We run a food delivery service on campuses and in residential districts, and we build our own field equipment. We need a sidewalk delivery robot that takes orders from the kitchen to the customer, driving by itself among pedestrians.

1. Build 20 a year in our own workshop.
2. Carry 10 kg of food in at least 30 litres. Our carton, 250 x 220 mm in plan, must fit through the opening.
3. A standing person loads it: the sill lies 500 to 700 mm above the ground.
4. At most 950 mm long and 700 mm wide. Nothing rises above 1.2 m, opened or extended, so that it fits in our vans.
5. At most 60 kg empty, so that two people can lift it.
6. Drive at 6 km/h and run for 5 hours on a charge. It charges in place from our present 36 V fleet chargers (42 V, 5 A).
7. Drive up a 10° ramp fully loaded, and stay parked on it without power.
8. Cross 30 mm lips and roll off 50 mm kerbs without grounding.
9. Turn round within a circle of 1.5 m, for lifts and corridors.
10. Live outdoors in rain and sun, at air temperatures from -20 to 40 °C.
11. The goods space opens and shuts under power, also in a wind of 8 m/s and on the ramp. A trapped finger feels no more than 150 N.
12. When locked, it withstands a 400 N pull.
13. Sense people and obstacles on all sides, and see the pavement from 1 m ahead. Be visible at night. The customer identifies himself at the robot.
14. Any passer-by can stop it by hand. One person can push a dead robot away, and it must not drive off while it is free to be pushed.

The designer's answer:

**What the pavement asks**

I size for the heaviest robot allowed, 60 kg, plus 10 kg of food: 70 kg, or 687 N. A 10° ramp pulls back with 687 x sin 10° = 119 N, and rolling adds about 14 N. On 200 mm tyres, 6 km/h is 160 rpm. Shared by six wheels, the ramp takes 133 N x 0.1 m / 6 = 2.2 N m each.

Four wheels on a stiff frame would leave one in the air on any lip. I use six: a pair on a swinging bogie at each side behind, and one wheel at each side in front. Steering decides the front pair. Six plain tyres turned by side speed scrub hard: with even loads and a grip of 0.8 they need about 7 N m a wheel. Steered front wheels would need 63° of lock to turn about the bogies, and at least one more drive. Omni wheels roll sideways, so only the four rear tyres scrub, 120 mm either side of the bogie pivot: 458 N x 0.8 x 0.12 m = 44 N m, or 2.6 N m a wheel. The robot turns about the bogies, and its front corner sweeps a circle of 1.33 m.

Each wheel has a gearless hub motor of 3 N m rated and 10 N m peak. Without gears or chains, the wheel is one sealed unit. A 30 mm lip asks for the peak: pushing both front wheels up takes about 230 N, or 5.7 N m from each of four tyred wheels.

**Wheels that follow the ground**

The bogie bar is milled from 6061, 50 mm deep, with a channel for the leads behind a 12 mm wall. It swings 20° each way, which lets one tyre stand 82 mm below the other. Its hollow steel shaft runs in two 6005 bearings, 42 mm between centres. The tyre's middle is 132 mm outboard of the outer bearing, so a bogie's 229 N puts 229 x 174 / 42 = 950 N on it, against a static rating of about 6.5 kN. The shaft, 25 mm with a 16 mm bore, sees 24 MPa.

At the end of the swing, one wheel carries the whole bogie. A lever inside the tub then lands on rubber with 350 to 410 N. The lower stop stands on the floor and the upper one hangs from a cross bar.

Each front wheel hangs on a leading arm between two rubber buffers. It moves 17 mm up and 20 mm down before metal fingers stop it. I size the arm and the axle for a landing of 1.3 kN, my estimate for a 100 mm fall, twice the kerb asked. On the outer roller row this bends the 15 mm axle, with its 8.5 mm bore, to about 315 MPa. Aluminium 6061 would yield, so the axles are quenched and tempered 42CrMo4.

The omni wheel has two rows of 18 rollers. Each tread covers 10.04° of the rim, so 36 of them just close the circle.

**A bay above the battery**

A side door would put the sill near the bay's floor, 235 mm up, too low to load standing. I open the top, with the rim at 605 mm. The liner is one rotomoulded HDPE piece of about 35 litres. Its mouth is 282 mm long inside, and the beads that stiffen its sides leave 246 mm across.

The base is a 3 mm 5052 tub. Two flat side frames rise from it, tied by deck, rim and trays. The battery lies low, on a hatch that drops out of the floor. The tub's floor is 58 mm up. As the front wheels drop off a 50 mm kerb, its edge passes about 17 mm under the floor, and full spring travel takes some 14 mm of that.

**A lid that neither blows about nor bites**

The lid hinges at its front edge and opens 72°. Wind of 8 m/s from behind the robot holds it open with about 38 Pa x 1.2 x 0.115 m² x 0.22 m = 1.2 N m. Weight alone won't shut it against that, since the open lid stands nearly over its hinge. So a spindle actuator with a plain eye at each end pushes and pulls a 50 mm crank, and uses 58.5 of its 65 mm stroke. It can give 200 N. For closing, the current limit cuts this to about 50 N, which at a 42.8 mm lever is 2.1 N m. A finger at the front edge, 45 mm from the hinge, feels about (50 N x 48 mm + 1.7 N m) / 45 mm = 91 N, or 118 N if wind from ahead adds its 1.2 N m. While the lid opens, the same edge swings over the nose, and the full force could press a finger there with 200 N x 50 mm / 45 mm = 222 N. So the opening current is limited too, to 100 N: even with the wind behind, a finger feels (100 N x 50 mm + 1.2 N m) / 45 mm = 138 N, and 3.7 N m still lift the lid against 2.9 of weight and wind. A friction brake holds the lid at any angle and slips under a hand.

The latch stands on a 25 x 12 mm bar on edge. A 400 N pull bends it to 36 MPa at its screw holes. The plastic lid grows more than the aluminium frame: over 300 mm and 50 K by about 1.4 mm. The latch's slot gives the striker 2.5 mm each way.

**Making twenty**

Twenty a year suits laser-cut and bent sheet, and milled and turned blocks. Nose, tail, chin and tub end are printed in nylon powder, which gives their recesses and sensor seats without tools. Side panels and lid skin are large and thin, so they are formed from ABS sheet over simple moulds. Only the rollers, 1,440 a year, justify injection moulds.

**Power, water and leads**

The mean draw is 107 W for the 12 V loads and 48 W for the wheels. Nine tenths of an 882 Wh pack would last 5.1 hours, but at -20 °C such cells give only about 70% of their charge, or 3.6 hours. Five hours in that cold ask for 155 W x 5 h / (0.9 x 0.7) = 1,230 Wh. So the 36 V pack holds 1,260 Wh, in 100 cells that lie in five layers and make it 100 mm high. Nine tenths of it give 1,134 / 155 = 7.3 hours, and 5.1 at -20 °C. The leads to the brakes and the loudspeaker pass over it. Motor leads leave through the hollow axles, and the rear ones run on through the bars and the pivot shafts, so none hangs near a tyre.

The electronics sit in a dry room between tub, shells and plastic sheets over the side frames. The side panels' hollows may get wet and drain below. Gutters under the lid's two cross seams lead rain into four hoses.

Four spring-applied brakes of 8 N m hold 32 N m against the ramp's 12. Each has a lever that latches it off for pushing. That opens a switch in the contactor's feed, so the robot can't drive until all four are set again. The stop button on the tail drops the contactor and sets the brakes.

**Assembly and service**

The tub comes first, then bogies, front arms, deck and liner. Side frames, trays, rim and lid drive follow, then the shells. The lid, the battery from below, the side panels and the wheel covers come last. Twelve M4 screws free both side panels. Changing the battery needs a stand.

**Check against the brief**

- Volume: 20 a year suits every process chosen. Which of them the workshop has is still to be asked; the other parts must be bought in.
- Load: 10 kg is the rating; 35 litres and a 282 x 246 mm passage, met.
- Sill: 605 mm, met.
- Size: 828 mm long, 636 mm over the wheel covers and 1,061 mm to the aerial's tip, met.
- Mass: about 53 kg with brakes, front suspension and seals, 5.3 kg of it the battery. Under 60 kg; to be weighed.
- Speed and running time: 6 km/h at the motors' 160 rpm, met; 7.3 hours by the sum, met. At -20 °C the sum gives 5.1 hours, with little to spare, and only 4.6 once the cells have lost a tenth of their charge, so cold days stay open and are to be tested. Nor may lithium-ion cells be charged below 0 °C. The pack needs a heater, which isn't in the model yet and whose draw must enter the sum. The charging socket takes 42 V and 5 A, at which the 35 Ah pack needs at least seven hours to fill.
- Ramp: 2.2 of 3 N m driving, and 2.7 times the torque needed for parking, met. Two brakes alone would have only a third to spare.
- Lips and kerbs: the geometry allows both, with about 3 mm left under the floor on a hard landing; to be tested. The squash of tyres and rollers must still be worked out, and the front travel cut if it uses up the 3 mm. The 3 mm roller pins are the tightest piece: 1.3 kN on a single roller, over a span of 20 mm, bends its pin to about 1,200 MPa, which only hardened steel takes. The buffers are stiff, so a lip under one front wheel may lighten the other.
- Turning: 1.33 m, met on paper; scrub on rough ground to be tested.
- Weather: to be tested. The dry room isn't airtight at the top, and relies on the gutters. Its heat on a sunny day of 40 °C is still to be calculated. Bare ABS turns brittle in the sun, so the side panels and lid skin need paint or an ASA-faced sheet; the model has neither.
- Lid: 2.1 N m against 1.2 in the wind, and 91 N on a finger while shutting, 118 N with the wind. Both hang on the actuator's no-load current, so the closing force is to be measured and trimmed, also at -20 °C. While opening, 3.7 N m against 2.9 of weight and wind, and 138 N on a finger at the lid's front edge. That edge is to be tested for trapped fingers too, and the opening force measured and trimmed, warm and at -20 °C. The ramp tilts the open lid to 82° at most and hardly changes the lifting moment, so these sums hold there too.
- Lock: the latch is rated at 500 N and the bar has ample strength, with 36 MPa against the 275 or so at which 6061-T6 yields; the bonded plastic lid is to be pulled in a test.
- Sensing: ten sonars, four cameras and a scanner look to all sides, though only three sonars look behind. Whether they leave gaps isn't shown: their ranges and angles must be laid out round the robot before release. The depth camera, 570 mm up and dipped 10°, sees the pavement at 1 m if its field reaches 20° below its axis; to be tested. Headlamps and edge lights show the robot at night, and a touch screen takes the customer's code.
- Stopping and pushing: met by the button, the brake levers and their switches.

design.py (build123d, millimetres) builds the pieces and their assembly, and ends with product, the parts list, where each made piece names the folder of its shop programs. Its other words: bodies: what moves as one, the first standing still; joins: how the copies of a body hold; joints: a tree, each at 0 in the pose drawn; after: joints that move first; holds_by: the pair that keeps a setting, or hand, or load; stops: copies that meet at the end of a range; loops: pins that close a linkage; rolls: how it runs on the floor; cables: drawn only; order: each copy with the way it comes from, and how far; show: about six seconds of the product at work; along: threaded on before the wire is fixed; bends: pressed aside as the other moves; carries: the load of its use; yearly: how many are made in a year; spec: the ratings, loads, sizes and flows of such a product; drives: what moves each axis; tools: tool points with their payload. Part 1 of 5:

FILE: design.py
"""Six-wheeled sidewalk delivery robot. The nose points to -x and the robot's left side to -y; the lid stands open."""
import functools
import math

from build123d import *


SIDES = (-1, 1)  # left, right

# Axes
FRONT_X, PIVOT_X, BOGIE_HALF = -295, 209, 120
TYRE_R, OMNI_R = 100, 104
FRONT_Y, REAR_Y = 220, 260  # inboard faces of the hub motors
WHEEL_TURNS = (16, 50, 34, 75, 62, 40)
BOGIE_SWING, LID_OPEN, CLAW_OPEN = 20, 72, 52
HINGE_X, HINGE_Z = -188, 600

# Skin. The seam between the side panels and the band of nose, lid and tail: corners (x, z, radius)
SEAM_Y, SEAM_GAP, CROWN = 155, 0.5, 11
SEAM = [(-356, 195, 98), (240, 171, 260), (378, 263, 50), (387, 505, 80), (285, 629, 220), (-70, 630, 2400), (-297, 610, 95), (-357, 365, 500)]
FORMED_WALL, PRINTED_WALL, BOND = 3, 2.5, 0.1
RIM_DRAFT, RIM_EDGE, CREASE_R = 13, 7, 40
DOME_X, DOME_Z, DOME_H, DOME_RX, DOME_RZ = -10, 420, 84, 1550, 800  # crown of a side panel, over the seam's plane
SKIRT_Z, SKIRT_H, SKIRT_R, SKIRT_SLOPE = 295, 74, 1750, 0.36  # its facet below the crease
WINDOW = [(-266, 428, 20), (210, 530, 9), (194, 557, 24), (20, 567, 1500), (-240, 545, 42)]
WINDOW_T, PANE_AT, PANE = 2, (-27, 499), (480, 146)  # the smoked pane behind it
PANEL_SCREWS = {"front": (-226, 591), "rear": (308, 564), "corner": (334, 263), "nose": (-328, 286), "fore": (-158, 204), "aft": (86, 194)}
PANEL_HOLE, BOSS_D, BOSS_BORE, BOSS_SEAT, BOSS_FLANGE_T, BOSS_BOND = 11, 13, 8.5, 14, 3, 0.4
BOSS_FLANGES = {"front": (4, 21, 34), "rear": (8, 26, 40), "corner": (-4, 22, 24), "nose": (7, 30, 26), "fore": (15, 34, 40)}  # set inward by, along the slant, across
SIDE_CAMERA, CAMERA_D = (26, 441), 14
SIDE_SONARS, SONAR_D, SONAR_BEZEL = [(-251, 327), (20, 314), (290, 301)], 18, (22, 1.2)
PORT_GAP = 0.5  # for the elastic sealant round a sonar, camera or lamp; a shoulder sets its depth and aim
CAMERA_SEAT, CAMERA_BOSS = FORMED_WALL + WINDOW_T + 3 * BOND, (30, 26)  # the shoulder lies so far behind the face; the nose's boss at its foot and top
EDGE_LIGHTS = {"front": (482, 108, 5), "rear": (405, 150, 7)}  # height, length, lamps
LENS_W, LENS_T, LENS_OUT, LAMP_PITCH, LAMP_HOLE = 20, 2, 12, 19, 9
AERIAL_AT, AERIAL_MOUNT_D, AERIAL_OUT, AERIAL_SPIGOT, AERIAL_L, AERIAL_LEAN = (295, 492), 44, 90, 16, 548, 1
NOSE_END, LID_FROM, LID_TO, TAIL_FROM, SHELL_SPLIT = -152, -148, 225, 228, 265  # the cross seams leave the lid room to swing and to grow
SHELL_FLANGE, FIT_GAP, LEAD_IN = 36, 0.4, (3, 1.2)  # a shell slides over the side frames, and the deck into the tub, with this gap a side
SHELL_SCREWS = {"nose": [(-268, 576), (-318, 440), (-335, 330)], "chin": [(-312, 245), (-275, 226)],
                "tail": [(262, 592), (360, 488), (357, 310)], "end": [(300, 238)]}
CHIN_PLAN, END_PLAN = (292, 346, 24, 34), (280, 334, 16, 40)  # reach at the floor and at the split, corner radii there
BUMPER, BUMPER_W = [(-335, 263, 0), (-393, 255, 5), (-384, 186, 0), (-335, 186, 0)], 118
PROW, PROW_W, PROW_EDGE = [(-326, 256, 8), (-399, 184, 8), (-326, 70, 12), (-272, 70, 8), (-272, 256, 8)], 260, 6
HEADLAMP_Z, HEADLAMP_Y, HEADLAMP_L, HEADLAMP_W, HEADLAMP_RIM = 143, 104, 58, 32, 4
DEPTH_Z, DEPTH_W, DEPTH_H, DEPTH_POSTS, DEPTH_BEZEL = 570, 76, 20, 112, (3, 1.5)  # the bezel's width and rise
DEPTH_DIP, DEPTH_SUNK, DEPTH_L, DEPTH_SNOUT = 10, 11.5, 28, 5
ANTENNA_AT, ANTENNA = (-232, 0, 617), (40, 40, 12)  # under the nose's roof, which lets the satellites' signal through
NOSE_CAMERA_Z, NOSE_SONAR_Z, TAIL_SONAR_Z, TAIL_SONAR_PITCH = 497, 317, 319, 95
SCANNER_X, SCANNER_Z, SCANNER_W, SCANNER_H = -358, 362, 50, 74
RECESS, RECESS_W = [(329, 640, 0), (329, 524, 24), (379, 429, 6), (430, 420, 0), (430, 640, 0)], 224
SCREEN_W, SCREEN_H, SCREEN_STEP, SCREEN_ROOM = 190, 90, 10, 1  # its body stands a step inside its front plate, with room for the nylon to move
SCREEN_PLATE, SCREEN_BACK, CRADLE_T, SCREEN_SEAL = 3, 12, 3, (7, 3, 2)  # depths under the tail's face; the gasket's width, free and squeezed thickness
SCREEN_SCREWS = [(x, y) for x in (-22, 22) for y in (-72, 72)]
STOP_AT, STOP_NICHE_R, STOP_LEAN, STOP_HOLE = (300, 0, 580), 25, 4, 22.3  # the stop button stands on top of the tail, in a niche that drains to the rear
KEY_X, KEY_WELL, KEY_WELL_R, SOCKET_Z, SWITCH_HOLE = 350, 12, 21, 165, 16.2

FRAME_Y, FRAME_IN, PLATE_T, SHEET_T = 151, 7, 3, 2  # a side frame's edge lies so far inside the seam
INNER_Y = FRAME_Y - PLATE_T
FLANGE_Y, DECK_Y = FRAME_Y + FIT_GAP, INNER_Y - FIT_GAP
TUB_X, FLOOR_Z, TUB_TOP = 258, 58, 212
DECK_FROM, DECK_TO, DECK_Z, DECK_FLANGE = -210, 250, 235, 50
DECK_SCREWS = [(x, z) for x in (-190, -70, 40, 170) for z in (201, 222)]
FRAME_WINDOWS = [[(-160, 255, 20), (30, 255, 20), (-160, 540, 20)], [(60, 270, 20), (60, 565, 20), (-140, 565, 20)],
                 [(85, 255, 20), (240, 255, 20), (240, 488, 20), (163, 565, 20), (85, 565, 20)], [(-305, 300, 15), (-220, 262, 15), (-220, 405, 15), (-300, 405, 15)],
                 [(-285, 460, 15), (-190, 440, 15), (-190, 540, 15), (-255, 555, 15)], [(292, 290, 12), (330, 290, 12), (330, 480, 12), (292, 525, 12)]]
RIM_FROM, RIM_TO, RIM_Z, RIM_FLANGE, RIM_HOLE = -165, 258, 605, 28, 18
RIM_SCREWS, SMALL_FLANGE, FLANGE_HOLE = (-120, -10, 100, 205), 24, 14
FRONT_TRAY, REAR_TRAY, TRAY_SCREW_IN = (-182, 325, 170), (260, 395, 240), 20  # x, middle height, length
CLEAR = {3: 3.4, 4: 4.5, 5: 5.5, 6: 6.6, 8: 9}
CLINCH = {3: (4.2, 6.3, 1.5), 4: (5.4, 7.9, 2), 5: (6.4, 8.7, 2), 6: (8.7, 11, 4)}  # shank, body, height
BATTERY_X, BATTERY, HATCH, HATCH_GAP = -66, (200, 140, 100), (228, 230), 0.5  # 10S10P 18650 cells, lying in five layers; the hatch lies flush in the floor
HATCH_FRAME, HATCH_FRAME_T, HATCH_OPENING, HATCH_SINK = (245, 248), 4, (209, 190), (5, 9)  # the countersink: hole, mouth
HATCH_SEAL, HATCH_CORD, HATCH_GROOVE = (218, 199, 8), 4, (5, 2.6)  # the sponge cord's line with its corner radius; the groove's width and depth
HATCH_SCREWS = [(x, y) for x in (-100, 0, 100) for y in (-107, 107)]
STRAP_X, STRAP_W, STRAP_T, STRAP_FOOT, STUD_Y, PAD_T, PAD_SQUEEZE = 55, 25, 1.5, 93, 85, 6, 1.5
STUD_L, STUD_FLANGE = 12, (5.5, 1)
BATTERY_PLAY, BATTERY_STOP_H = 0.5, 30
CONTROLLERS = [(x, side * 42) for x in (-218, 85, 140) for side in SIDES]
SPEAKER_D, READER_SCREWS, TAB_X, TAB_Y, TAB = 50, 11, 248, 100, (34, 14, 10)
TIE_D, TIE_THREAD = 12, 6
CROSS_BAR, CROSS_BAR_PITCH, CROSS_BAR_THREAD = (25, 12), 13, 5  # flat bar from side to side, with two screws in each end
LINER = [(-172, 235, 20), (250, 235, 20), (250, 505, 20), (188, 505, 12), (188, 640, 20), (-100, 640, 20), (-100, 505, 12), (-172, 505, 20)]
LINER_Y, LINER_WALL, LINER_EDGE, LINER_LIP, LINER_HOLE, LINER_BEADS = 130, 3, 14, RIM_Z, 6.5, (-95, 40, 175)  # the lip ends level with the rim, and has room to grow under the lid
LINER_SCREWS = [(x, y) for x in (-70, 155) for y in (-90, 90)]
MOUTH_X, MOUTH_L = (LINER[4][0] + LINER[5][0]) / 2, LINER[4][0] - LINER[5][0]
SEAL_W, SEAL_T, SEAL_WALL = 8, 6, 1
GUTTER_X, GUTTER, GUTTER_WALL = (-150, 230), (18, 334, 9), 1.5  # one under each cross seam of the lid
HOSE_Y, HOSE_BORE, HOSE_D, HOSE_L, SPOUT_L = 161, 8, 11, 370, 14
# Units on the trays: place along and across the tray, length, width, height, screw pitch
UNITS = {"computer": (0, -62, 120, 140, 44, 110), "contactor": (5, 105, 60, 46, 54, 30), "fuse block": (-75, 80, 64, 120, 32, 100),
         "converter": (77, 70, 70, 110, 30, 90), "modem": (70, -88, 70, 100, 24, 80), "main fuse": (5, 30, 24, 76, 24, 50), "precharge relay": (-10, -108, 50, 60, 34, 40),
         "branch fuses": (77, -12, 66, 40, 28, 24), "charge diode": (-78, -92, 44, 50, 24, 34)}
FAN, FAN_T, FAN_PITCH = 60, 15, 50
BOARD_Y, BOARD, BOARD_T, BOARD_POST = 78, (140, 100), 1.6, 10
BOARD_HOLES = [(x, y) for x in (-65, 0, 65) for y in (-45, 45)]
BOARD_PLUGS = {"supply": (-50, -38), "stop": (-30, -38), "contactor": (-15, -38), "precharge": (0, -36), "left brake": (15, -38), "right brake": (34, -38), "fan": (49, -38),
               "headlamps": (-45, 38), "left lamps": (-30, 38), "right lamps": (-15, 38), "lid sensor": (4, 36), "lock": (22, 38), "lid": (48, 38),
               "left pivot": (-62, -12), "right pivot": (-62, 12), "computer": (62, -22), "sonars": (62, 0), "drives": (62, 22)}

# The dry room lies between tub, shells, splash sheets and rim. The side panels' hollows are wet, and drain below. What is screwed to the tub is set in sealant
LAP, LAP_GAP, LAP_T, LAP_ROOT = 7, 1.5, 2, 4  # chin and tub end reach into the tub, over a bead of sealant
SHELL_SEAL, SEAL_BED, UPSTAND, UPSTAND_T = 8, 7.8, 11, 3.5  # a square sponge strip in nose and tail; the side frames' edges and an upstand, so far under the skin, squeeze it by a third
SPLASH_T, SPLASH_FROM, SPLASH_TO, SPLASH_MARGIN = 0.5, 190, 577, 1.5
SPLASH_PORTS = {"lamps": (-270, 310), "front sonars": (-275, 340), "camera": (-260, 380), "rear sonars": (311, 310), "aerial": (311, 465)}
VENTS, VENT_D, GROMMET_D = [(-105, 310), (140, 480)], 60, 8  # the air comes in low in front, and leaves high behind
DRAINS = [(-215, 115), (90, -115)]

# Lid and its drive, drawn shut
LID_Y, LID_UNDER, LID_PANEL = 154, 609, (-138, 218, 143)
LID_FIELD, LID_RIBS, LID_ROWS, LID_LONG_RIBS = (-92, 180, 116), 4, 5, (-90, -30, 30, 90)
ARM_Y, ARM_T, ARM_R, ARM_W, ARM_HUB = 125, 10, 65, 16, 12
TONGUE_END, TONGUE_Z, TONGUE_H, TONGUE_SCREWS = -76, 616, 9, (-104, -84)
CRANK_R, CRANK_ANGLE, ROD_D, ROD_THREAD = 50, -84, 10, 5
TAIL_ANGLE, TAIL_L, TAIL_W, TAIL_STOP_R = 168, 42, 12, 39  # each arm's tail lands on a cross rod when the lid is open
ACTUATOR_FOOT, ACTUATOR_Y, ACTUATOR_EYE, ACTUATOR_STROKE = (-290, 428), 42, 12, 65  # its foot lies beside the scanner's niche; it has stroke to spare when the lid is shut
EYE_R, EYE_BORE = 9, ROD_D + 0.04  # a plain eye at each end of the actuator: it pushes the lid open and pulls it shut
STRIKER_X, STRIKER_Z, STRIKER_D, STRIKER_L, STRIKER_LUG = 208, 591, 5, 35, 12
STRIKER_PLAY = 2.5  # fore and aft: the plastic lid grows and shrinks more than the frame
LOCK_X, LOCK, LOCK_SCREWS = 223, (66, 22, 46), [(23, -6), (23, 6)]
LOCK_BAR_SCREWS = [(STRIKER_X - LOCK_X, side * 6.5) for side in SIDES]  # a cross bar under the lock takes a pull on the lid to the side frames
LID_SENSOR, SENSOR_D, LID_MAGNET = (STRIKER_X, 45), 8, (6, 3)
CLAW_AT, CLAW_RAMP = (STRIKER_X - LOCK_X, -25), 3  # its pivot lies straight under the striker, so a pull on the lid doesn't turn it

# Hub motor, along its axle from the inboard face: half sections (r, z)
RIM_R, LIP_R, DRUM_BORE_R, BOSS_R, BOSS_Z = 62, 66, 54, 28, 52
DRUM_OUT = [(RIM_R - 0.5, 4), (RIM_R, 4.5), (RIM_R, 40), (LIP_R, 40), (LIP_R, 43.5), (LIP_R - 0.5, 44), (BOSS_R, 44), (BOSS_R, BOSS_Z), (15, BOSS_Z), (15, 53.5), (14.5, 54), (0, 54)]
DRUM_SEAT_R, COVER_SEAT_R = 15.99, 17.49  # tight on a 6002 and a 6003 bearing, whose outer rings turn
DRUM_IN = [(DRUM_BORE_R + 0.7, 4), (DRUM_BORE_R, 5), (DRUM_BORE_R, 34), (50, 34), (50, 40), (16.5, 40), (DRUM_SEAT_R, 40.5), (DRUM_SEAT_R, 49.2), (12.5, 49.2), (12.5, 50.5), (0, 50.5)]
HUB_R, ENCODER, SENSOR_BOARD = 21, (34, 44, 5, 6.5), (21, 45, 7.5, 9)  # rings: inner and outer radius, from, to; a rebate in the cover centres the encoder
COVER_OUT = [(HUB_R - 0.5, -13), (HUB_R, -12.5), (HUB_R, 0), (LIP_R - 0.5, 0), (LIP_R, 0.5), (LIP_R, 4), (DRUM_BORE_R - 0.03, 4), (DRUM_BORE_R - 0.03, 9.5), (DRUM_BORE_R - 0.5, 10)]
COVER_IN = [(15.5, -13), (15, -12.5), (15, -6), (14, -6), (14, -5), (COVER_SEAT_R, -5), (COVER_SEAT_R, 4.5), (18, 5),
            (ENCODER[1] + 0.05, 5), (ENCODER[1] + 0.05, 5.7), (ENCODER[1] + 0.35, 6), (49, 6), (49, 10)]
O_RING_GROOVE = (52.45, DRUM_BORE_R, 5.5, 8.2)  # inner and outer radius, from, to
MOTOR_SCREW_R, MOTOR_TAP, HUB_SCREW_R, HUB_TAP, BRAKE_FLATS, BRAKE_FLAT_L = 58, (14, 16), 22, (7.2, 8.5), 38, 7  # taps: thread and drill depth
SHOULDER_Z, AXLE_WALL, AXLE_END, AXLE_BORE, AXLE_BORE_END = -22, 12, -46, 8.5, 18
MOTOR_LEAD, PHASE_CORE, BRAKE_LEAD = 7, 2.2, 3.5  # three phases of 1.5 mm2 and seven signal cores in one jacket; a brake has two cores for its coil and two for its switch
SHIM_T, AXLE_LEAD_R = 1, 7.7  # a DIN 988 shim spreads the shoulder's load on the aluminium
AXLE_OUT = [(6.3, AXLE_END), (7, AXLE_END + 0.7), (7, -37.5), (7.48, -37), (7.48, SHOULDER_Z + SHIM_T), (8.3, SHOULDER_Z + SHIM_T), (8.5, -20.2), (8.5, 5),
            (11, 5), (11, 19), (9.99, 19), (9.99, 39.5), (9.5, 40), (7.5, 40), (7.5, 48), (7, 48.5), (0, 48.5)]
AXLE_RELIEF, AXLE_FLAT, STATOR_FLAT, AXLE_SLOT = (6.25, 7, -39, -37.5), (6, AXLE_END, -33), (9, 19, 40), (12, 12, 8)  # flats: height, from, to; slot: middle, length, width
STATOR_R, YOKE_BORE_R, STACK, SLOTS, MAGNETS = 47.4, 20, (15.5, 33.5), 18, 20
CARRIER_R, CARRIER_T, CARRIER_KEY, CARRIER_WINDOW = 26.5, 2, (3, 23), 9  # the key: width, reach; it clocks the sensor board to the stator's teeth
TORQUE_R, TORQUE_TAIL, TORQUE_T = 16, 27, 4
BRAKE_R, BRAKE_L, BRAKE_SCREW_R, BRAKE_SEAT, BRAKE_LEVER = 47, 20, 32, 15, 88
BRAKE_PILOT = (14, 20, -2, 0)  # a groove in the bar, cut with the axle's hole, takes the brake's spigot
TRACK_R, TRACK_FROM = 22.5, COVER_OUT[0][1] + BRAKE_FLAT_L  # the brake's seal clears the hub's flats, and runs on a hard sleeve
TRACK_OUT = [(HUB_R + 0.8, TRACK_FROM), (TRACK_R, TRACK_FROM + 1.5), (TRACK_R, 0)]
TRACK_IN = [(HUB_R + 0.03, TRACK_FROM), (HUB_R + 0.03, -0.4), (HUB_R + 0.43, 0)]
TYRE_BORE_R = RIM_R + 0.05  # bonded to the drum
TYRE_SECTION = [(TYRE_BORE_R, 4, 0), (LIP_R + 0.1, 4, 0), (LIP_R + 0.1, 0.5, 0), (80, -1.5, 20), (TYRE_R - 4, 0.5, 12), (TYRE_R + 1, 26, 52),
                (TYRE_R - 4, 51.5, 12), (80, 53.5, 20), (LIP_R + 0.1, 51, 0), (LIP_R + 0.1, 40, 0), (TYRE_BORE_R, 40, 0)]
TREADS = 24
CAP_R, CAP_RIM, CAP_TOP, CAP_SLOT = 59, 52, 58, 9
OMNI_CAP_R, OMNI_CAP_RIM, OMNI_CAP_TOP, OMNI_SLOT_L = 83.5, 60.5, 63, 55

# Omni wheel
ROLLERS, ROLLER_D, ROLLER_L, ROLLER_BORE, PIN_D, PIN_L = 18, 20, 19, 3.2, 3, 26
CORE_R, CORE_END_R, CORE_RIB, CORE_PROUD = 4.5, 4.3, (6, 3), 0.4  # the rib: radius, width; the core's ends stand proud and take the thrust
PIN_R, TREAD_L = OMNI_R - ROLLER_D / 2, ROLLER_L - 2 * CORE_PROUD
OMNI_PLATE_R, OMNI_BORE_R, OMNI_BOLT_R, OMNI_SPACER = 99, 67.5, 75, 15
ROW_Z = (BOSS_Z - PLATE_T / 2, BOSS_Z - PLATE_T * 1.5 - 2 * SHEET_T - OMNI_SPACER)
STAGGER = 90 / ROLLERS  # each row stands a quarter pitch off the bolts; the inner row is turned over

# Bogie, along its pivot from the tub's side
BAR_H, BAR_T, BAR_END_R, BAR_BLEND = 56, 50, 38, 20
BAR_FACE = REAR_Y + SHOULDER_Z - FRAME_Y
BAR_BACK = BAR_FACE - BAR_T
CHANNEL_W, CHANNEL_WIDE, CHANNEL_SPAN, POCKET_R, POCKET_CORNER, BRAKE_LEAD_R = 24, 40, (32, 84), 21, 7, 33
SHAFT_SCREWS = [(x, y) for x in (-10, 10) for y in (-19.5, 19.5)]
BAR_COVER_FROM, BAR_COVER_SCREWS = 20, [(x, y) for x in (42, 138) for y in (-24, 24)]
SPIGOT_R, SPIGOT_L, SHAFT_FLANGE_R, SHAFT_END, SHAFT_BORE = 16, 3, 28, -76, 16
LEVER_Z, LEVER_T, LEVER_R, LEVER_NOSE, LEVER_HUB, LEVER_HEX = -65, 10, 75, 10, 21, 22
SHAFT_SEAT_R, HOUSING_SEAT_R = 12.495, 23.505  # both rings slide on: the nut clamps the inner ones
HOUSING_R, HOUSING_FLANGE = 28, 8
HOUSING_OUT = [(27.4, -49), (27.9, -48.5), (27.9, 0), (40.5, 0), (41, 0.5), (41, 7.5), (40.5, HOUSING_FLANGE), (HOUSING_R, HOUSING_FLANGE), (HOUSING_R, 20.5), (27.5, 21)]
HOUSING_IN = [(20.5, -49), (20.5, -45), (HOUSING_SEAT_R, -45), (HOUSING_SEAT_R, 20), (24.1, 21)]  # two 6005 bearings and a 30 x 47 seal
CIRCLIP_GROOVE = (23, 24.75, 9, 10.85)  # DIN 472 47
HOUSING_SCREWS = [(x, y) for y in (23, -23) for x in (-27, 27)]
PIVOT_BEARINGS, PIVOT_SEAL_Z, SPACER_L = (-45, -3), 14, 30
SHAFT_OUT = [(9.3, SHAFT_END), (10, SHAFT_END + 0.7), (10, LEVER_Z + 0.5), (12, LEVER_Z + 0.5), (SHAFT_SEAT_R, LEVER_Z + 1), (SHAFT_SEAT_R, 9), (14.5, 9), (15, 10.5), (15, BAR_BACK - 8),
             (SHAFT_FLANGE_R - 0.5, BAR_BACK - 8), (SHAFT_FLANGE_R, BAR_BACK - 7.5), (SHAFT_FLANGE_R, BAR_BACK), (SPIGOT_R - 0.02, BAR_BACK), (SPIGOT_R - 0.02, BAR_BACK + 2.2), (SPIGOT_R - 0.5, BAR_BACK + 2.7)]
SHAFT_IN = [(SHAFT_BORE / 2 + 0.4, SHAFT_END), (SHAFT_BORE / 2, SHAFT_END + 0.4), (SHAFT_BORE / 2, BAR_BACK + 1.2), (SHAFT_BORE / 2 + 1.5, BAR_BACK + 2.7)]
PIVOT_LEADS = {MOTOR_LEAD: (3.7, 0.8), BRAKE_LEAD: (2, -5)}  # where a pair of each lies in the bore
SHAFT_RELIEF, SHAFT_HEX_TO = (9.25, 10, LEVER_Z - 1.5, LEVER_Z + 0.5), LEVER_Z + LEVER_T + 1
LEVER_ARM = [(0, -LEVER_HUB, 0), (40, -17, 14), (58, 4, 14), (73, 9, 0), (68, 25, 0), (42, 2, 10), (0, 2, 0)]  # cranked under the front tie rod
STOP_Y, STOP_H = 94, 20  # each lever's nose swings between a rubber stop on the floor and one under a cross bar

# Front suspension: each wheel's mount swings on a cross shaft, between two rubber buffers in a bracket on the tub
MOUNT_L, MOUNT_RISE, MOUNT_SWING, MOUNT_SAG = 107, 8, 10, 1  # it rises toward the rear; the swing is from the bracket's middle, and the robot's weight takes up the sag
MOUNT_T, MOUNT_DEEP, MOUNT_STEP, MOUNT_HEAD, MOUNT_WAIST, MOUNT_HUB_R = AXLE_WALL + TORQUE_T, 35, 35, (-22, 32, 44), 20, 17  # the head: from, to, height
CROSS_D, CROSS_THREAD, MOUNT_BUSH, MOUNT_PLAY = 20, 8, (23, 15, 30, 1.5), 0.25  # the bush: outside, length, flange and its thickness
CROSS_HALF = FRONT_Y + SHOULDER_Z + MOUNT_BUSH[3] + MOUNT_PLAY
BUFFER_D, BUFFER_H, BUFFER_PRELOAD, BUFFER_FROM, BUFFER_OUT = 30, 30, 1, 32, 28  # ahead of the shaft, and out from the tub; no edge is squeezed by more than a third
BRACKET_T, BRACKET_H, LUG_T, LUG_FROM, FINGER_FROM, FINGER_T, BRACKET_BACK = 10, 44, 8, 13, 59.5, 6, (18, 30)  # the fingers are the hard stops
LUG_IN = MOUNT_WAIST / 2 + BUFFER_H - BUFFER_PRELOAD
BRACKET_SCREWS = [(x, side * y) for x, y in ((-47, 29), (7, 22)) for side in SIDES]
MOUNT_LEAD, GLAND_D = (72, 73), 16  # behind and above the front axle

LOW = (Align.CENTER, Align.CENTER, Align.MIN)
HIGH = (Align.CENTER, Align.CENTER, Align.MAX)
part = functools.cache


def outline(corners, grow=0):
    """A sketch through (x, y, radius) corners, grown by so much all round."""
    with BuildSketch() as sketch:
        points = [c[:2] for c in corners]
        turning = sum(a[0] * b[1] - a[1] * b[0] for a, b in zip(points, points[1:] + points[:1]))
        Polygon(*(points if turning > 0 else points[::-1]), align=None)
        for x, y, *radius in corners:
            if any(radius):
                fillet(sketch.vertices().sort_by_distance((x, y, 0))[0], radius[0])
        if grow:
            offset(amount=grow)
    return sketch.sketch


def section(outer, inner=()):
    """Half the section of a round piece, from its outer and inner lines."""
    return Plane.XZ * outline([*outer, *inner[::-1]])


def ring(inner, outer, low, high):
    return section([(inner, low), (outer, low), (outer, high), (inner, high)])


def facing(at, z, x):
    return Plane(at, x_dir=x, z_dir=z).location


def polar(radius, angle):
    return radius * math.cos(math.radians(angle)), radius * math.sin(math.radians(angle))


def spot(body, start, way, up):
    """Where a line from start meets a skin, with z along the skin's normal and x toward up."""
    point, normal = min(body.find_intersection_points(Axis(start, way)), key=lambda hit: (hit[0] - Vector(start)).length)
    return facing(point, normal, Vector(up) - normal * normal.dot(Vector(up)))


def d_hole(radius, flat):
    with BuildSketch() as sketch:
        Circle(radius)
        with Locations((0, flat)):
            Rectangle(2 * radius, radius, align=(Align.CENTER, Align.MIN), mode=Mode.SUBTRACT)
    return sketch.sketch


# ---------------------------------------------------------------- side panels (x, height, outward from the seam)
@part
def dome(under):
    with BuildPart() as body:
        with BuildSketch(Plane.YZ.offset(DOME_X), mode=Mode.PRIVATE) as arc:
            with Locations((DOME_Z, DOME_H - DOME_RZ)):
                Circle(DOME_RZ - under)
            with Locations((DOME_Z, -100)):
                Rectangle(620, 400, mode=Mode.INTERSECT)
        upright = Axis((DOME_X, 0, DOME_H - DOME_RX), (0, 1, 0))
        revolve(arc.sketch.rotate(upright, -20), upright, 40)
    return body.part


@part
def skirt(under):
    top = SKIRT_H - under * math.hypot(1, SKIRT_SLOPE)
    slope = Plane.YZ.offset(DOME_X) * outline([(120, -300), (720, -300), *[(z, top + SKIRT_SLOPE * (z - SKIRT_Z)) for z in (720, 120)]])
    with BuildPart() as body:
        upright = Axis((DOME_X, 0, SKIRT_H - SKIRT_R), (0, 1, 0))
        revolve(slope.rotate(upright, -20), upright, 40)
    return body.part


@part
def panel_body(under=0, below=0):
    """The solid under the left panel's skin, or so far under it, carried on below the seam."""
    lean = math.radians(RIM_DRAFT)
    with BuildPart() as body:
        add(dome(under))
        add(skirt(under), mode=Mode.INTERSECT)
        fillet(body.edges().sort_by_distance((DOME_X, SKIRT_Z, SKIRT_H))[0], CREASE_R - under)
        extrude(Pos(0, 0, -below) * outline(SEAM, below * math.tan(lean) - under / math.cos(lean)), 100 + below, taper=RIM_DRAFT, mode=Mode.INTERSECT)
        crown = [f for f in body.faces() if f.normal_at().Z > 0.7]
        fillet([e for f in crown for e in f.edges() if sum(e in g.edges() for g in crown) == 1], RIM_EDGE - under)
    return body.part


def panel_room():
    return panel_body(FORMED_WALL, 20)


def on_panel(x, z, under=0):
    return spot(panel_body(), (x, z, 200), (0, 0, -1), (0, 1, 0)) * Pos(0, 0, -under)


def on_rim(end):
    return spot(panel_body(), (-500 if end == "front" else 500, EDGE_LIGHTS[end][0], LENS_OUT), (1 if end == "front" else -1, 0, 0), (0, 1, 0))


def panel_ports():
    """Holes square to the skin of the left panel: place, diameter."""
    lamps = [(on_rim(end) * Pos((k - (count - 1) / 2) * LAMP_PITCH, 0, 0), LAMP_HOLE) for end, (_, _, count) in EDGE_LIGHTS.items() for k in range(count)]
    return [(on_panel(*SIDE_CAMERA), CAMERA_D + 2 * PORT_GAP), *[(on_panel(*at), SONAR_D + 2 * PORT_GAP) for at in SIDE_SONARS], *lamps]


@part
def make_left_panel():
    with BuildPart() as panel:
        add(panel_body())
        add(panel_room(), mode=Mode.SUBTRACT)
        extrude(outline(WINDOW), 100, mode=Mode.SUBTRACT)
        with Locations(*PANEL_SCREWS.values()):
            Cylinder(PANEL_HOLE / 2, 100, align=LOW, mode=Mode.SUBTRACT)
        for place, diameter in panel_ports():
            with Locations(place):
                Cylinder(diameter / 2, 10, mode=Mode.SUBTRACT)
    return panel.part


@part
def make_right_panel():
    with BuildPart() as panel:
        add(make_left_panel())
        with Locations(AERIAL_AT):
            Cylinder(AERIAL_SPIGOT / 2 + 0.2, 100, align=LOW, mode=Mode.SUBTRACT)
        mirror(about=Plane.YZ, mode=Mode.REPLACE)
    return panel.part


@part
def make_left_window():
    with BuildPart() as window:
        with Locations(PANE_AT):
            Box(*PANE, 100, align=LOW)
        add(dome(FORMED_WALL + BOND), mode=Mode.INTERSECT)
        add(dome(FORMED_WALL + BOND + WINDOW_T), mode=Mode.SUBTRACT)
        with Locations(on_panel(*SIDE_CAMERA)):
            Cylinder(CAMERA_D / 2 + 1, 20, mode=Mode.SUBTRACT)
    return window.part


@part
def make_right_window():
    with BuildPart() as window:
        mirror(make_left_window(), about=Plane.YZ)
    return window.part


def boss_foot(which):
    """A boss stands on the flange of a shell, or below the deck on the tub itself."""
    return FRAME_Y - SEAM_Y if which in ("fore", "aft") else -SEAM_GAP


def boss_top(which):
    """The centre of a boss's bonded face, and the panel's normal there."""
    return spot(panel_room(), (*PANEL_SCREWS[which], 200), (0, 0, -1), (0, 1, 0))


@part
def make_panel_boss(which):
    """A post on a wide flange, which an elastic adhesive bonds to the panel; its spigot stands in the panel's hole."""
    top, (inward, *flange) = boss_top(which), BOSS_FLANGES[which]
    length, slant = top.position.Z - boss_foot(which), Plane(top).z_dir.get_angle(Vector(0, 0, 1))
    face = Pos(0, 0, length) * Rot(0, slant, 0) * Pos(0, 0, -BOSS_BOND)
    with BuildPart() as boss:
        Cylinder(BOSS_D / 2, length + BOSS_D, align=LOW)
        split(bisect_by=Plane(face * Pos(0, 0, -1)), keep=Keep.BOTTOM)
        with BuildSketch(Plane(face)):
            with Locations((-inward, 0)):
                RectangleRounded(*flange, 9)
        extrude(amount=-BOSS_FLANGE_T)
        Cylinder(PANEL_HOLE / 2 - 0.15, length + BOSS_D, align=LOW)
        split(bisect_by=Plane(face * Pos(0, 0, FORMED_WALL)), keep=Keep.BOTTOM)
        Cylinder(CLEAR[4] / 2, length, align=LOW, mode=Mode.SUBTRACT)
        with Locations((0, 0, BOSS_SEAT)):
            Cylinder(BOSS_BORE / 2, length + BOSS_D, align=LOW, mode=Mode.SUBTRACT)
    return boss.part


@part
def make_edge_lens(end):
    with BuildPart() as lens:
        with BuildSketch():
            RectangleRounded(EDGE_LIGHTS[end][1], LENS_W, 6)
        extrude(amount=LENS_T)
    return lens.part


@part
def make_aerial_mount():
    """About its own axis, which stands square to the seam's plane; y is up."""
    with BuildPart() as mount:
        Cylinder(AERIAL_MOUNT_D / 2, AERIAL_OUT, align=LOW)
        fillet(mount.edges().sort_by(Axis.Z)[-1], 2.5)
        add(Pos(-AERIAL_AT[0], -AERIAL_AT[1]) * dome(-BOND), mode=Mode.SUBTRACT)
        with Locations((0, 0, on_panel(*AERIAL_AT).position.Z - 10)):
            Cylinder(AERIAL_SPIGOT / 2, 20, align=LOW)
        Cylinder(5, AERIAL_OUT, align=LOW, mode=Mode.SUBTRACT)
        with Locations((0, 0, AERIAL_OUT)):
            Cylinder(14, 28, align=HIGH, mode=Mode.SUBTRACT)
            Cylinder(17.1, LENS_T, align=HIGH, mode=Mode.SUBTRACT)
        with Locations(aerial_seat()):
            Cylinder(5.5, 5, align=LOW, mode=Mode.SUBTRACT)
            Cylinder(3.1, 12, align=HIGH, mode=Mode.SUBTRACT)
        mirror(about=Plane.YZ, mode=Mode.REPLACE)
    return mount.part


def aerial_seat(hand=1):
    return Pos(0, 0, AERIAL_OUT - 14) * Rot(0, 0, -hand * AERIAL_LEAN) * Rot(-90, 0, 0) * Pos(0, 0, AERIAL_MOUNT_D / 2 - 1)


@part
def make_aerial_cap():
    with BuildPart() as cap:
        Cylinder(17, LENS_T, align=LOW)
    return cap.part


# ---------------------------------------------------------------- nose, tail, chin and tub end (in the robot's frame)
@part
def band(under=0):
    """The crowned solid between the side panels, or what lies so far under its skin."""
    with BuildPart() as body:
        loft([Plane.XZ.offset(y) * outline(SEAM, crown - under) for y, crown in ((-SEAM_Y, 0), (0, CROWN), (SEAM_Y, 0))])
    return body.part


@part
def block(x0, x1, half, z0, z1):
    with BuildPart() as box:
        with Locations(((x0 + x1) / 2, 0, (z0 + z1) / 2)):
            Box(abs(x1 - x0), 2 * half, z1 - z0)
    return box.part


@part
def across(corners, half, grow=0):
    """A side view (x, z, radius) drawn out to both sides of the middle."""
    with BuildPart() as prism:
        extrude(Plane.XZ * outline(corners, grow), half, both=True)
    return prism.part


@part
def band_room():
    with BuildPart() as room:
        add(band(PRINTED_WALL))
        add(block(-500, 500, FLANGE_Y, 0, 700), mode=Mode.INTERSECT)
    return room.part


def on_nose(z, y=0):
    return spot(band(), (-500, y, z), (1, 0, 0), (0, 0, 1))


def camera_seat():
    """The top of the nose's boss, which makes the wall as thick as the camera's shoulder asks."""
    return on_nose(NOSE_CAMERA_Z) * Pos(0, 0, CAMERA_SEAT - PRINTED_WALL - BOND)


def on_tail(z, y=0):
    return spot(band(), (500, y, z), (-1, 0, 0), (0, 0, 1))


def along(a, b, share, y=0):
    """A place on the slanted face from a to b of a side view; z is to the left of that way."""
    way = Vector(b[0] - a[0], 0, b[1] - a[1])
    return facing(Vector(a[0], y, a[1]) + way * share, (-way.Z, 0, way.X), way)


def headlamp_seat(side):
    return along(PROW[2], PROW[1], (HEADLAMP_Z - PROW[2][1]) / (PROW[1][1] - PROW[2][1]), side * HEADLAMP_Y)


def screen_seat():
    return along(RECESS[1], RECESS[2], 0.51)


def stop_seat():
    return Pos(STOP_AT) * Rot(0, STOP_LEAN, 0)


def key_seat():
    return spot(band(), (KEY_X, 0, 0), (0, 0, 1), (1, 0, 0)) * Pos(0, 0, -KEY_WELL)


def depth_seat():
    """The plane of the depth camera's back; z is the way it looks."""
    dip = math.radians(DEPTH_DIP)
    return facing(on_nose(DEPTH_Z).position, (-math.cos(dip), 0, -math.sin(dip)), (-math.sin(dip), 0, math.cos(dip))) * Pos(0, 0, -DEPTH_SUNK - DEPTH_L)


def socket_seat():
    low, high = (END_PLAN[0], FLOOR_Z), (END_PLAN[1], SHELL_SPLIT)
    return along(high, low, (SHELL_SPLIT - SOCKET_Z) / (SHELL_SPLIT - FLOOR_Z))


@part
def flange_holes(shell, *panel_screws):
    return flanges(holes([*SHELL_SCREWS[shell], *[PANEL_SCREWS[k] for k in panel_screws]], CLEAR[4] + 0.5), SEAM_Y)


@part
def flange_opening():
    """What nose and tail leave open between their flanges, with a lead-in for the side frames."""
    length, depth = LEAD_IN
    with BuildPart() as opening:
        for side in SIDES:
            steps = ((FLANGE_Y - depth, 2 * length), (FLANGE_Y + depth, 0), (SEAM_Y, 0))
            loft([Plane.XZ.offset(side * y) * outline(SEAM, more - SHELL_FLANGE) for y, more in steps], ruled=True)
    return opening.part


def flange_lead_in(x, way):
    """At the end of both flanges that meets the side frames first; way points into the shell."""
    length, depth = LEAD_IN
    half = [(x - way * length, FLANGE_Y + 2 * depth), (x + 2 * way * length, FLANGE_Y - depth)]
    with BuildPart() as wedge:
        extrude(Pos(0, 0, TUB_TOP) * outline(half + [(x, -y) for x, y in half[::-1]]), RIM_Z + GUTTER[2] + SEAM_GAP - TUB_TOP)
        add(block(x, x + 2 * way * length, SEAM_Y, 0, 700), mode=Mode.INTERSECT)
    return wedge.part


@part
def scanner_niche(grow):
    """Flared, so that the scanner sees ahead and to both sides."""
    back = SCANNER_X + SCANNER_W / 2 + 1
    plan = [(back - 80, -110, 0), (back - 32, -SCANNER_W / 2 - 2, 0), (back, -SCANNER_W / 2 - 2, 3), (back, SCANNER_W / 2 + 2, 3), (back - 32, SCANNER_W / 2 + 2, 0), (back - 80, 110, 0)]
    with BuildPart() as niche:
        extrude(Pos(0, 0, SCANNER_Z - grow) * outline(plan, grow), SCANNER_H + 3 + 2 * grow)
    return niche.part


@part
def depth_bezel():
    width, rise = DEPTH_BEZEL
    with BuildPart() as bezel:
        with BuildSketch(depth_seat() * Pos(0, 0, DEPTH_L)):
            SlotOverall(DEPTH_W + 2 * width, DEPTH_H + 2 * width, rotation=90)
        extrude(amount=DEPTH_L)
        add(band(-rise), mode=Mode.INTERSECT)
    return bezel.part


NOSE_FLANGE_END, TAIL_FLANGE_END = HINGE_X - 14, GUTTER_X[1] + GUTTER[0] / 2 + SEAM_GAP
SCANNER_LEAD = facing((SCANNER_X + SCANNER_W / 2, 0, SCANNER_Z + 16), (1, 0, 0), (0, 0, 1))


@part
def make_nose():
    with BuildPart() as room:
        add(band_room())
        add(scanner_niche(PRINTED_WALL), mode=Mode.SUBTRACT)
        with BuildSketch(depth_seat()):
            with GridLocations(0, DEPTH_POSTS, 1, 2):
                Circle(5)
        extrude(amount=2 * DEPTH_L, mode=Mode.SUBTRACT)
        with BuildSketch(depth_seat() * Pos(0, 0, DEPTH_L - DEPTH_SNOUT + 0.2)):  # a sleeve round the depth camera's face
            SlotOverall(DEPTH_W + 5, DEPTH_H + 5, rotation=90)
        extrude(amount=2 * DEPTH_L, mode=Mode.SUBTRACT)
        with Locations(ANTENNA_AT):
            Box(*ANTENNA[:2], 20, align=LOW, mode=Mode.SUBTRACT)
    with BuildPart() as nose:
        add(band())
        add(block(-400, NOSE_END, SEAM_Y - SEAM_GAP, SHELL_SPLIT + SEAM_GAP, 700), mode=Mode.INTERSECT)
        add(depth_bezel())
        with Locations(camera_seat()):
            Cone(CAMERA_BOSS[0] / 2, CAMERA_BOSS[1] / 2, CAMERA_SEAT - 1, align=HIGH)
        add(room.part, mode=Mode.SUBTRACT)
        add(flange_opening(), mode=Mode.SUBTRACT)
        add(block(NOSE_FLANGE_END, 0, SEAM_Y, 500, RIM_Z + GUTTER[2] + SEAM_GAP), mode=Mode.SUBTRACT)
        add(flange_lead_in(NOSE_FLANGE_END, -1), mode=Mode.SUBTRACT)
        add(scanner_niche(0), mode=Mode.SUBTRACT)
        with BuildSketch(Plane.XY.offset(SCANNER_Z)):
            with Locations((SCANNER_X - 12, 0)):
                RectangleRounded(SCANNER_W - 22, SCANNER_W + 2, 8)
        extrude(amount=-6)
        with Locations((SCANNER_X + 12, 0, SCANNER_Z)):
            with GridLocations(0, 36, 1, 2):
                Cylinder(CLEAR[3] / 2, 8, mode=Mode.SUBTRACT)
        with Locations(SCANNER_LEAD):
            Cylinder(5, 12, mode=Mode.SUBTRACT)
        with BuildSketch(depth_seat()):
            SlotOverall(DEPTH_W + 0.6, DEPTH_H + 0.6, rotation=90)
        extrude(amount=2 * DEPTH_L, mode=Mode.SUBTRACT)
        with Locations(depth_seat()):
            with GridLocations(0, DEPTH_POSTS, 1, 2):
                Cylinder(2, 8, align=LOW, mode=Mode.SUBTRACT)
        for place, diameter in ((camera_seat(), CAMERA_D), (on_nose(NOSE_SONAR_Z), SONAR_D)):
            with Locations(place):
                Cylinder(diameter / 2 + PORT_GAP, 12, mode=Mode.SUBTRACT)
        add(flange_holes("nose", "front", "nose"), mode=Mode.SUBTRACT)
    return nose.part


@part
def stop_niche(grow):
    """Open to the sky, and to the screen's recess behind it."""
    reach = RECESS[0][0] + 10 - STOP_AT[0]
    with BuildPart() as niche:
        with BuildSketch(stop_seat() * Pos(reach / 2, 0, -grow)):
            SlotCenterToCenter(reach, 2 * (STOP_NICHE_R + grow))
        extrude(amount=70)
    return niche.part


def screen_shape(grow):
    with BuildSketch() as shape:
        RectangleRounded(SCREEN_H + 2 * grow, SCREEN_W + 2 * grow, max(3 + grow, 2))
    return shape.sketch


@part
def screen_pocket(grow):
    """A rebate for the screen's front plate and its gasket, and a cradle whose floor its body is screwed to."""
    with BuildPart() as pocket:
        for step, depth in ((0, SCREEN_PLATE + SCREEN_SEAL[2]), (SCREEN_STEP, SCREEN_BACK)):
            extrude(screen_seat() * Pos(0, 0, 1) * screen_shape(SCREEN_ROOM - step + grow), -1 - depth - grow)
    return pocket.part


@part
def make_tail():
    with BuildPart() as room:
        add(band_room())
        add(across(tuple(RECESS), RECESS_W / 2 + PRINTED_WALL, PRINTED_WALL), mode=Mode.SUBTRACT)
        add(stop_niche(PRINTED_WALL), mode=Mode.SUBTRACT)
        add(screen_pocket(CRADLE_T), mode=Mode.SUBTRACT)
    with BuildPart() as tail:
        add(band())
        add(block(TAIL_FROM, 420, SEAM_Y - SEAM_GAP, SHELL_SPLIT + SEAM_GAP, 700), mode=Mode.INTERSECT)
        add(room.part, mode=Mode.SUBTRACT)
        add(flange_opening(), mode=Mode.SUBTRACT)
        add(block(0, TAIL_FLANGE_END, SEAM_Y, 500, RIM_Z + GUTTER[2] + SEAM_GAP), mode=Mode.SUBTRACT)
        add(flange_lead_in(TAIL_FLANGE_END, 1), mode=Mode.SUBTRACT)
        add(across(tuple(RECESS), RECESS_W / 2), mode=Mode.SUBTRACT)
        add(stop_niche(0), mode=Mode.SUBTRACT)
        with Locations(stop_seat()):
            Cylinder(STOP_HOLE / 2, 10, mode=Mode.SUBTRACT)
        add(screen_pocket(0), mode=Mode.SUBTRACT)
        with BuildSketch(screen_seat() * Pos(0, 0, -SCREEN_BACK)):
            RectangleRounded(SCREEN_H - 50, SCREEN_W - 70, 8)
            with Locations(*SCREEN_SCREWS):
                Circle(CLEAR[4] / 2 + SCREEN_ROOM / 2)
        extrude(amount=-CRADLE_T - 1, mode=Mode.SUBTRACT)
        with Locations(*[on_tail(TAIL_SONAR_Z, k * TAIL_SONAR_PITCH) for k in (-1, 0, 1)]):
            Cylinder(SONAR_D / 2 + PORT_GAP, 12, mode=Mode.SUBTRACT)
        add(flange_holes("tail", "rear"), mode=Mode.SUBTRACT)
    return tail.part

@part
def tub_cap(way, plan, under=0):
    """The slanted, round-cornered end of the tub; way is -1 at the front."""
    low, high, low_r, high_r = plan
    sections = [Pos(0, 0, z) * outline([(way * 200, -FRAME_Y, 0), (way * reach, -FRAME_Y, radius), (way * reach, FRAME_Y, radius), (way * 200, FRAME_Y, 0)], -under)
                for z, reach, radius in ((FLOOR_Z, low, low_r), (SHELL_SPLIT, high, high_r))]
    with BuildPart() as cap:
        loft(sections, ruled=True)
        add(block(-400, 400, SEAM_Y, FLOOR_Z + under * PLATE_T / PRINTED_WALL, SHELL_SPLIT - 10), mode=Mode.INTERSECT)
    return cap.part


def trough(x0, x1, under):
    """What lies so far inside the tub's inner face, between two stations."""
    half, floor, radius = INNER_Y - under, FLOOR_Z + PLATE_T + under, max(PLATE_T - under, 1)
    with BuildPart() as room:
        extrude(Plane.YZ.offset(min(x0, x1)) * outline([(-half, TUB_TOP, 0), (-half, floor, radius), (half, floor, radius), (half, TUB_TOP, 0)]), abs(x1 - x0), dir=(1, 0, 0))
    return room.part


@part
def tabs(way):
    with BuildPart() as pair:
        with Locations(*[(way * TUB_X, side * TAB_Y, FLOOR_Z + PLATE_T) for side in SIDES]):
            Box(*TAB, align=LOW)
    return pair.part


def lap(way):
    """A lip that reaches into the tub, along its floor and up both sides."""
    tip, face, root = (way * (TUB_X + x) for x in (-LAP, SEAM_GAP, LAP_ROOT))
    with BuildPart() as lip:
        add(block(face, root, FLANGE_Y + 1, FLOOR_Z, TUB_TOP) & band(1))
        add(block(face, root, FRAME_Y - 1, FLOOR_Z + 1, TUB_TOP))
        add(trough(tip, root, LAP_GAP))
        add(trough(tip, root, LAP_GAP + LAP_T), mode=Mode.SUBTRACT)
    return lip.part


def upstand(way):
    """A shelf, and on it a wall that stands behind the lower edge of the nose or the tail."""
    inner, outer = way * (TUB_X + LAP_ROOT), way * 420
    with BuildPart() as wall:
        add(block(inner, outer, FLANGE_Y + 1, SHELL_SPLIT - PRINTED_WALL, SHELL_SPLIT) & band(1))
        add(across(tuple(SEAM), SEAM_Y, 1 - FRAME_IN) - block(inner, outer, INNER_Y - 1, 0, 700), mode=Mode.SUBTRACT)
        add(block(inner, outer, INNER_Y - 1, SHELL_SPLIT, SHELL_SPLIT + UPSTAND) & band(SEAL_BED))
        add(band(SEAL_BED + UPSTAND_T), mode=Mode.SUBTRACT)
    return wall.part


def lower_shell(way, plan, bulge=None, hollow=None):
    """What closes the band and the tub at one end, with two tabs that lie on the tub's floor."""
    with BuildPart() as shell:
        add(band())
        add(tub_cap(way, plan))
        if bulge:
            add(bulge)
        add(block(way * (TUB_X + SEAM_GAP), way * 420, SEAM_Y - SEAM_GAP, 0, SHELL_SPLIT), mode=Mode.INTERSECT)
        add(band_room(), mode=Mode.SUBTRACT)
        add(tub_cap(way, plan, PRINTED_WALL), mode=Mode.SUBTRACT)
        if hollow:
            add(hollow, mode=Mode.SUBTRACT)
        add(flange_lead_in(way * (TUB_X + SEAM_GAP), way), mode=Mode.SUBTRACT)
        add([lap(way), upstand(way), tabs(way)])
        with Locations(*[(way * TAB_X, side * TAB_Y, FLOOR_Z + PLATE_T) for side in SIDES]):
            Cylinder(2.5, 10, align=LOW, mode=Mode.SUBTRACT)
    return shell.part


@part
def bumper(under):
    """A wide prow that carries the headlamps, and a narrow block above it."""
    with BuildPart() as body:
        add(across(tuple(PROW), PROW_W / 2 - under, -under))
        fillet([e for f in body.faces().filter_by(Axis.Y) for e in f.edges()], PROW_EDGE - under)
        add(across(tuple(BUMPER), BUMPER_W / 2 - under, -under))
    return body.part


@part
def make_chin():
    with BuildPart() as chin:
        add(lower_shell(-1, CHIN_PLAN, bumper(0), bumper(PRINTED_WALL)))
        with BuildSketch(*[headlamp_seat(side) * Pos(0, 0, 1) for side in SIDES]):
            SlotOverall(*(size - 2 * (HEADLAMP_RIM - PORT_GAP) for size in (HEADLAMP_L, HEADLAMP_W)))
        extrude(amount=-5, mode=Mode.SUBTRACT)
        add(flange_holes("chin"), mode=Mode.SUBTRACT)
    return chin.part


@part
def key_well(grow):
    with BuildPart() as well:
        with Locations(key_seat() * Pos(0, 0, -grow)):
            Cylinder(KEY_WELL_R + grow, KEY_WELL + (grow - 1.5 if grow else 8), align=LOW)
    return well.part


@part
def make_tub_end():
    with BuildPart() as end:
        add(lower_shell(1, END_PLAN))
        add(key_well(PRINTED_WALL))
        add(key_well(0), mode=Mode.SUBTRACT)
        with Locations(key_seat(), socket_seat()):
            Cylinder(SWITCH_HOLE / 2, 10, mode=Mode.SUBTRACT)
        add(flange_holes("end", "corner"), mode=Mode.SUBTRACT)
    return end.part


@part
def make_camera_bracket():
    with BuildPart() as bracket:
        with BuildSketch():
            RectangleRounded(18, DEPTH_POSTS + 12, 4)
            with Locations(*[(0, side * y) for side in SIDES for y in (22.5, DEPTH_POSTS / 2)]):
                Circle(CLEAR[3] / 2, mode=Mode.SUBTRACT)
            Circle(5, mode=Mode.SUBTRACT)
        extrude(amount=SHEET_T)
    return bracket.part


# ---------------------------------------------------------------- lid (in the robot's frame, shut)
@part
def make_lid_skin():
    with BuildPart() as skin:
        with BuildSketch(Plane.XY.offset(HINGE_Z)):
            with Locations(((LID_FROM + LID_TO) / 2, 0)):
                Rectangle(LID_TO - LID_FROM, 2 * LID_Y)
        extrude(amount=60)
        add(band(), mode=Mode.INTERSECT)
        add(band(PRINTED_WALL), mode=Mode.SUBTRACT)
    return skin.part


@part
def make_lid_panel():
    """A flat sealing border round a field of ribs; its top is bonded to the skin."""
    front, rear, half = LID_PANEL
    start, stop, field = LID_FIELD
    pitch, ribs = (stop - start) / LID_ROWS, [-field, *LID_LONG_RIBS, field]
    with BuildPart() as panel:
        with BuildSketch(Plane.XY.offset(LID_UNDER)):
            with Locations(((front + rear) / 2, 0)):
                RectangleRounded(rear - front, 2 * half, 12)
        extrude(amount=40)
        add(band(PRINTED_WALL + BOND), mode=Mode.INTERSECT)
        with BuildSketch(Plane.XY.offset(LID_UNDER)):
            for left, right in zip(ribs, ribs[1:]):
                with Locations(((start + stop) / 2, (left + right) / 2)):
                    with GridLocations(pitch, 0, LID_ROWS, 1):
                        RectangleRounded(pitch - LID_RIBS, right - left - LID_RIBS, 4)
        extrude(amount=40, mode=Mode.SUBTRACT)
        with BuildSketch(Plane.XY.offset(LID_UNDER)):
            with Locations(((start + stop) / 2, 0)):
                RectangleRounded(stop - start - LID_RIBS, 2 * field - LID_RIBS, 4)
        extrude(amount=6, mode=Mode.SUBTRACT)
        with Locations(*[((start + stop) / 2, y, LID_UNDER + 6) for y in LID_LONG_RIBS]):  # the long ribs stand proud, with round backs
            Box(stop - start, LID_RIBS, 3, align=HIGH)
            with Locations((0, 0, -3)):
                Cylinder(LID_RIBS / 2, stop - start, rotation=(0, 90, 0))
        with BuildSketch(Plane.XY.offset(LID_UNDER + PRINTED_WALL)):  # the border is cored out from above
            with Locations(((front + start) / 2 + 0.5, 0)):
                RectangleRounded(start - front - 10, 2 * field - 6, 3)
            with Locations(((stop + rear) / 2 - 0.5, 0)):
                RectangleRounded(rear - stop - 4, 2 * field - 6, 3)
            with Locations(*[((TONGUE_END + rear) / 2, side * (field + half - 1.5) / 2) for side in SIDES]):
                RectangleRounded(rear - TONGUE_END - 8, half - field - 3.5, 3)
            with Locations(*[(STRIKER_X, side * (STRIKER_L / 2 - 2.5)) for side in SIDES]):  # a rib over each lug
                Rectangle(80, 5, mode=Mode.SUBTRACT)
            with Locations(LID_SENSOR):  # a post for the magnet
                Circle(LID_MAGNET[0], mode=Mode.SUBTRACT)
        extrude(amount=40, mode=Mode.SUBTRACT)
        with Locations((*LID_SENSOR, LID_UNDER)):
            Cylinder(LID_MAGNET[0] / 2 + 0.25, LID_MAGNET[1] + BOND, align=LOW, mode=Mode.SUBTRACT)
        for side in SIDES:
            with Locations((TONGUE_END + 0.3, side * ARM_Y, TONGUE_Z)):  # socket for a hinge arm
                Box(80, ARM_T + 0.4, TONGUE_H + 0.4, align=(Align.MAX, Align.CENTER, Align.CENTER), mode=Mode.SUBTRACT)
            with Locations((HINGE_X + ARM_R + ARM_W / 2 + 3, side * ARM_Y, TONGUE_Z)):
                Box(40, ARM_T + 0.4, 20, align=(Align.MAX, Align.CENTER, Align.MAX), mode=Mode.SUBTRACT)
            with Locations(*[(x, side * (ARM_Y + half) / 2, TONGUE_Z) for x in TONGUE_SCREWS]):
                Cylinder(CLEAR[4] / 2, half - ARM_Y, rotation=(90, 0, 0), mode=Mode.SUBTRACT)
            with BuildSketch(Plane.XZ.offset(side * (STRIKER_L / 2 - 2.5))):  # lug for the striker
                with Locations((STRIKER_X, STRIKER_Z)):
                    Circle(STRIKER_LUG / 2)
                    Rectangle(STRIKER_LUG, LID_UNDER + 1 - STRIKER_Z, align=(Align.CENTER, Align.MIN))
                    Circle(STRIKER_D / 2 + BOND, mode=Mode.SUBTRACT)
            extrude(amount=2.5, both=True)
    return panel.part
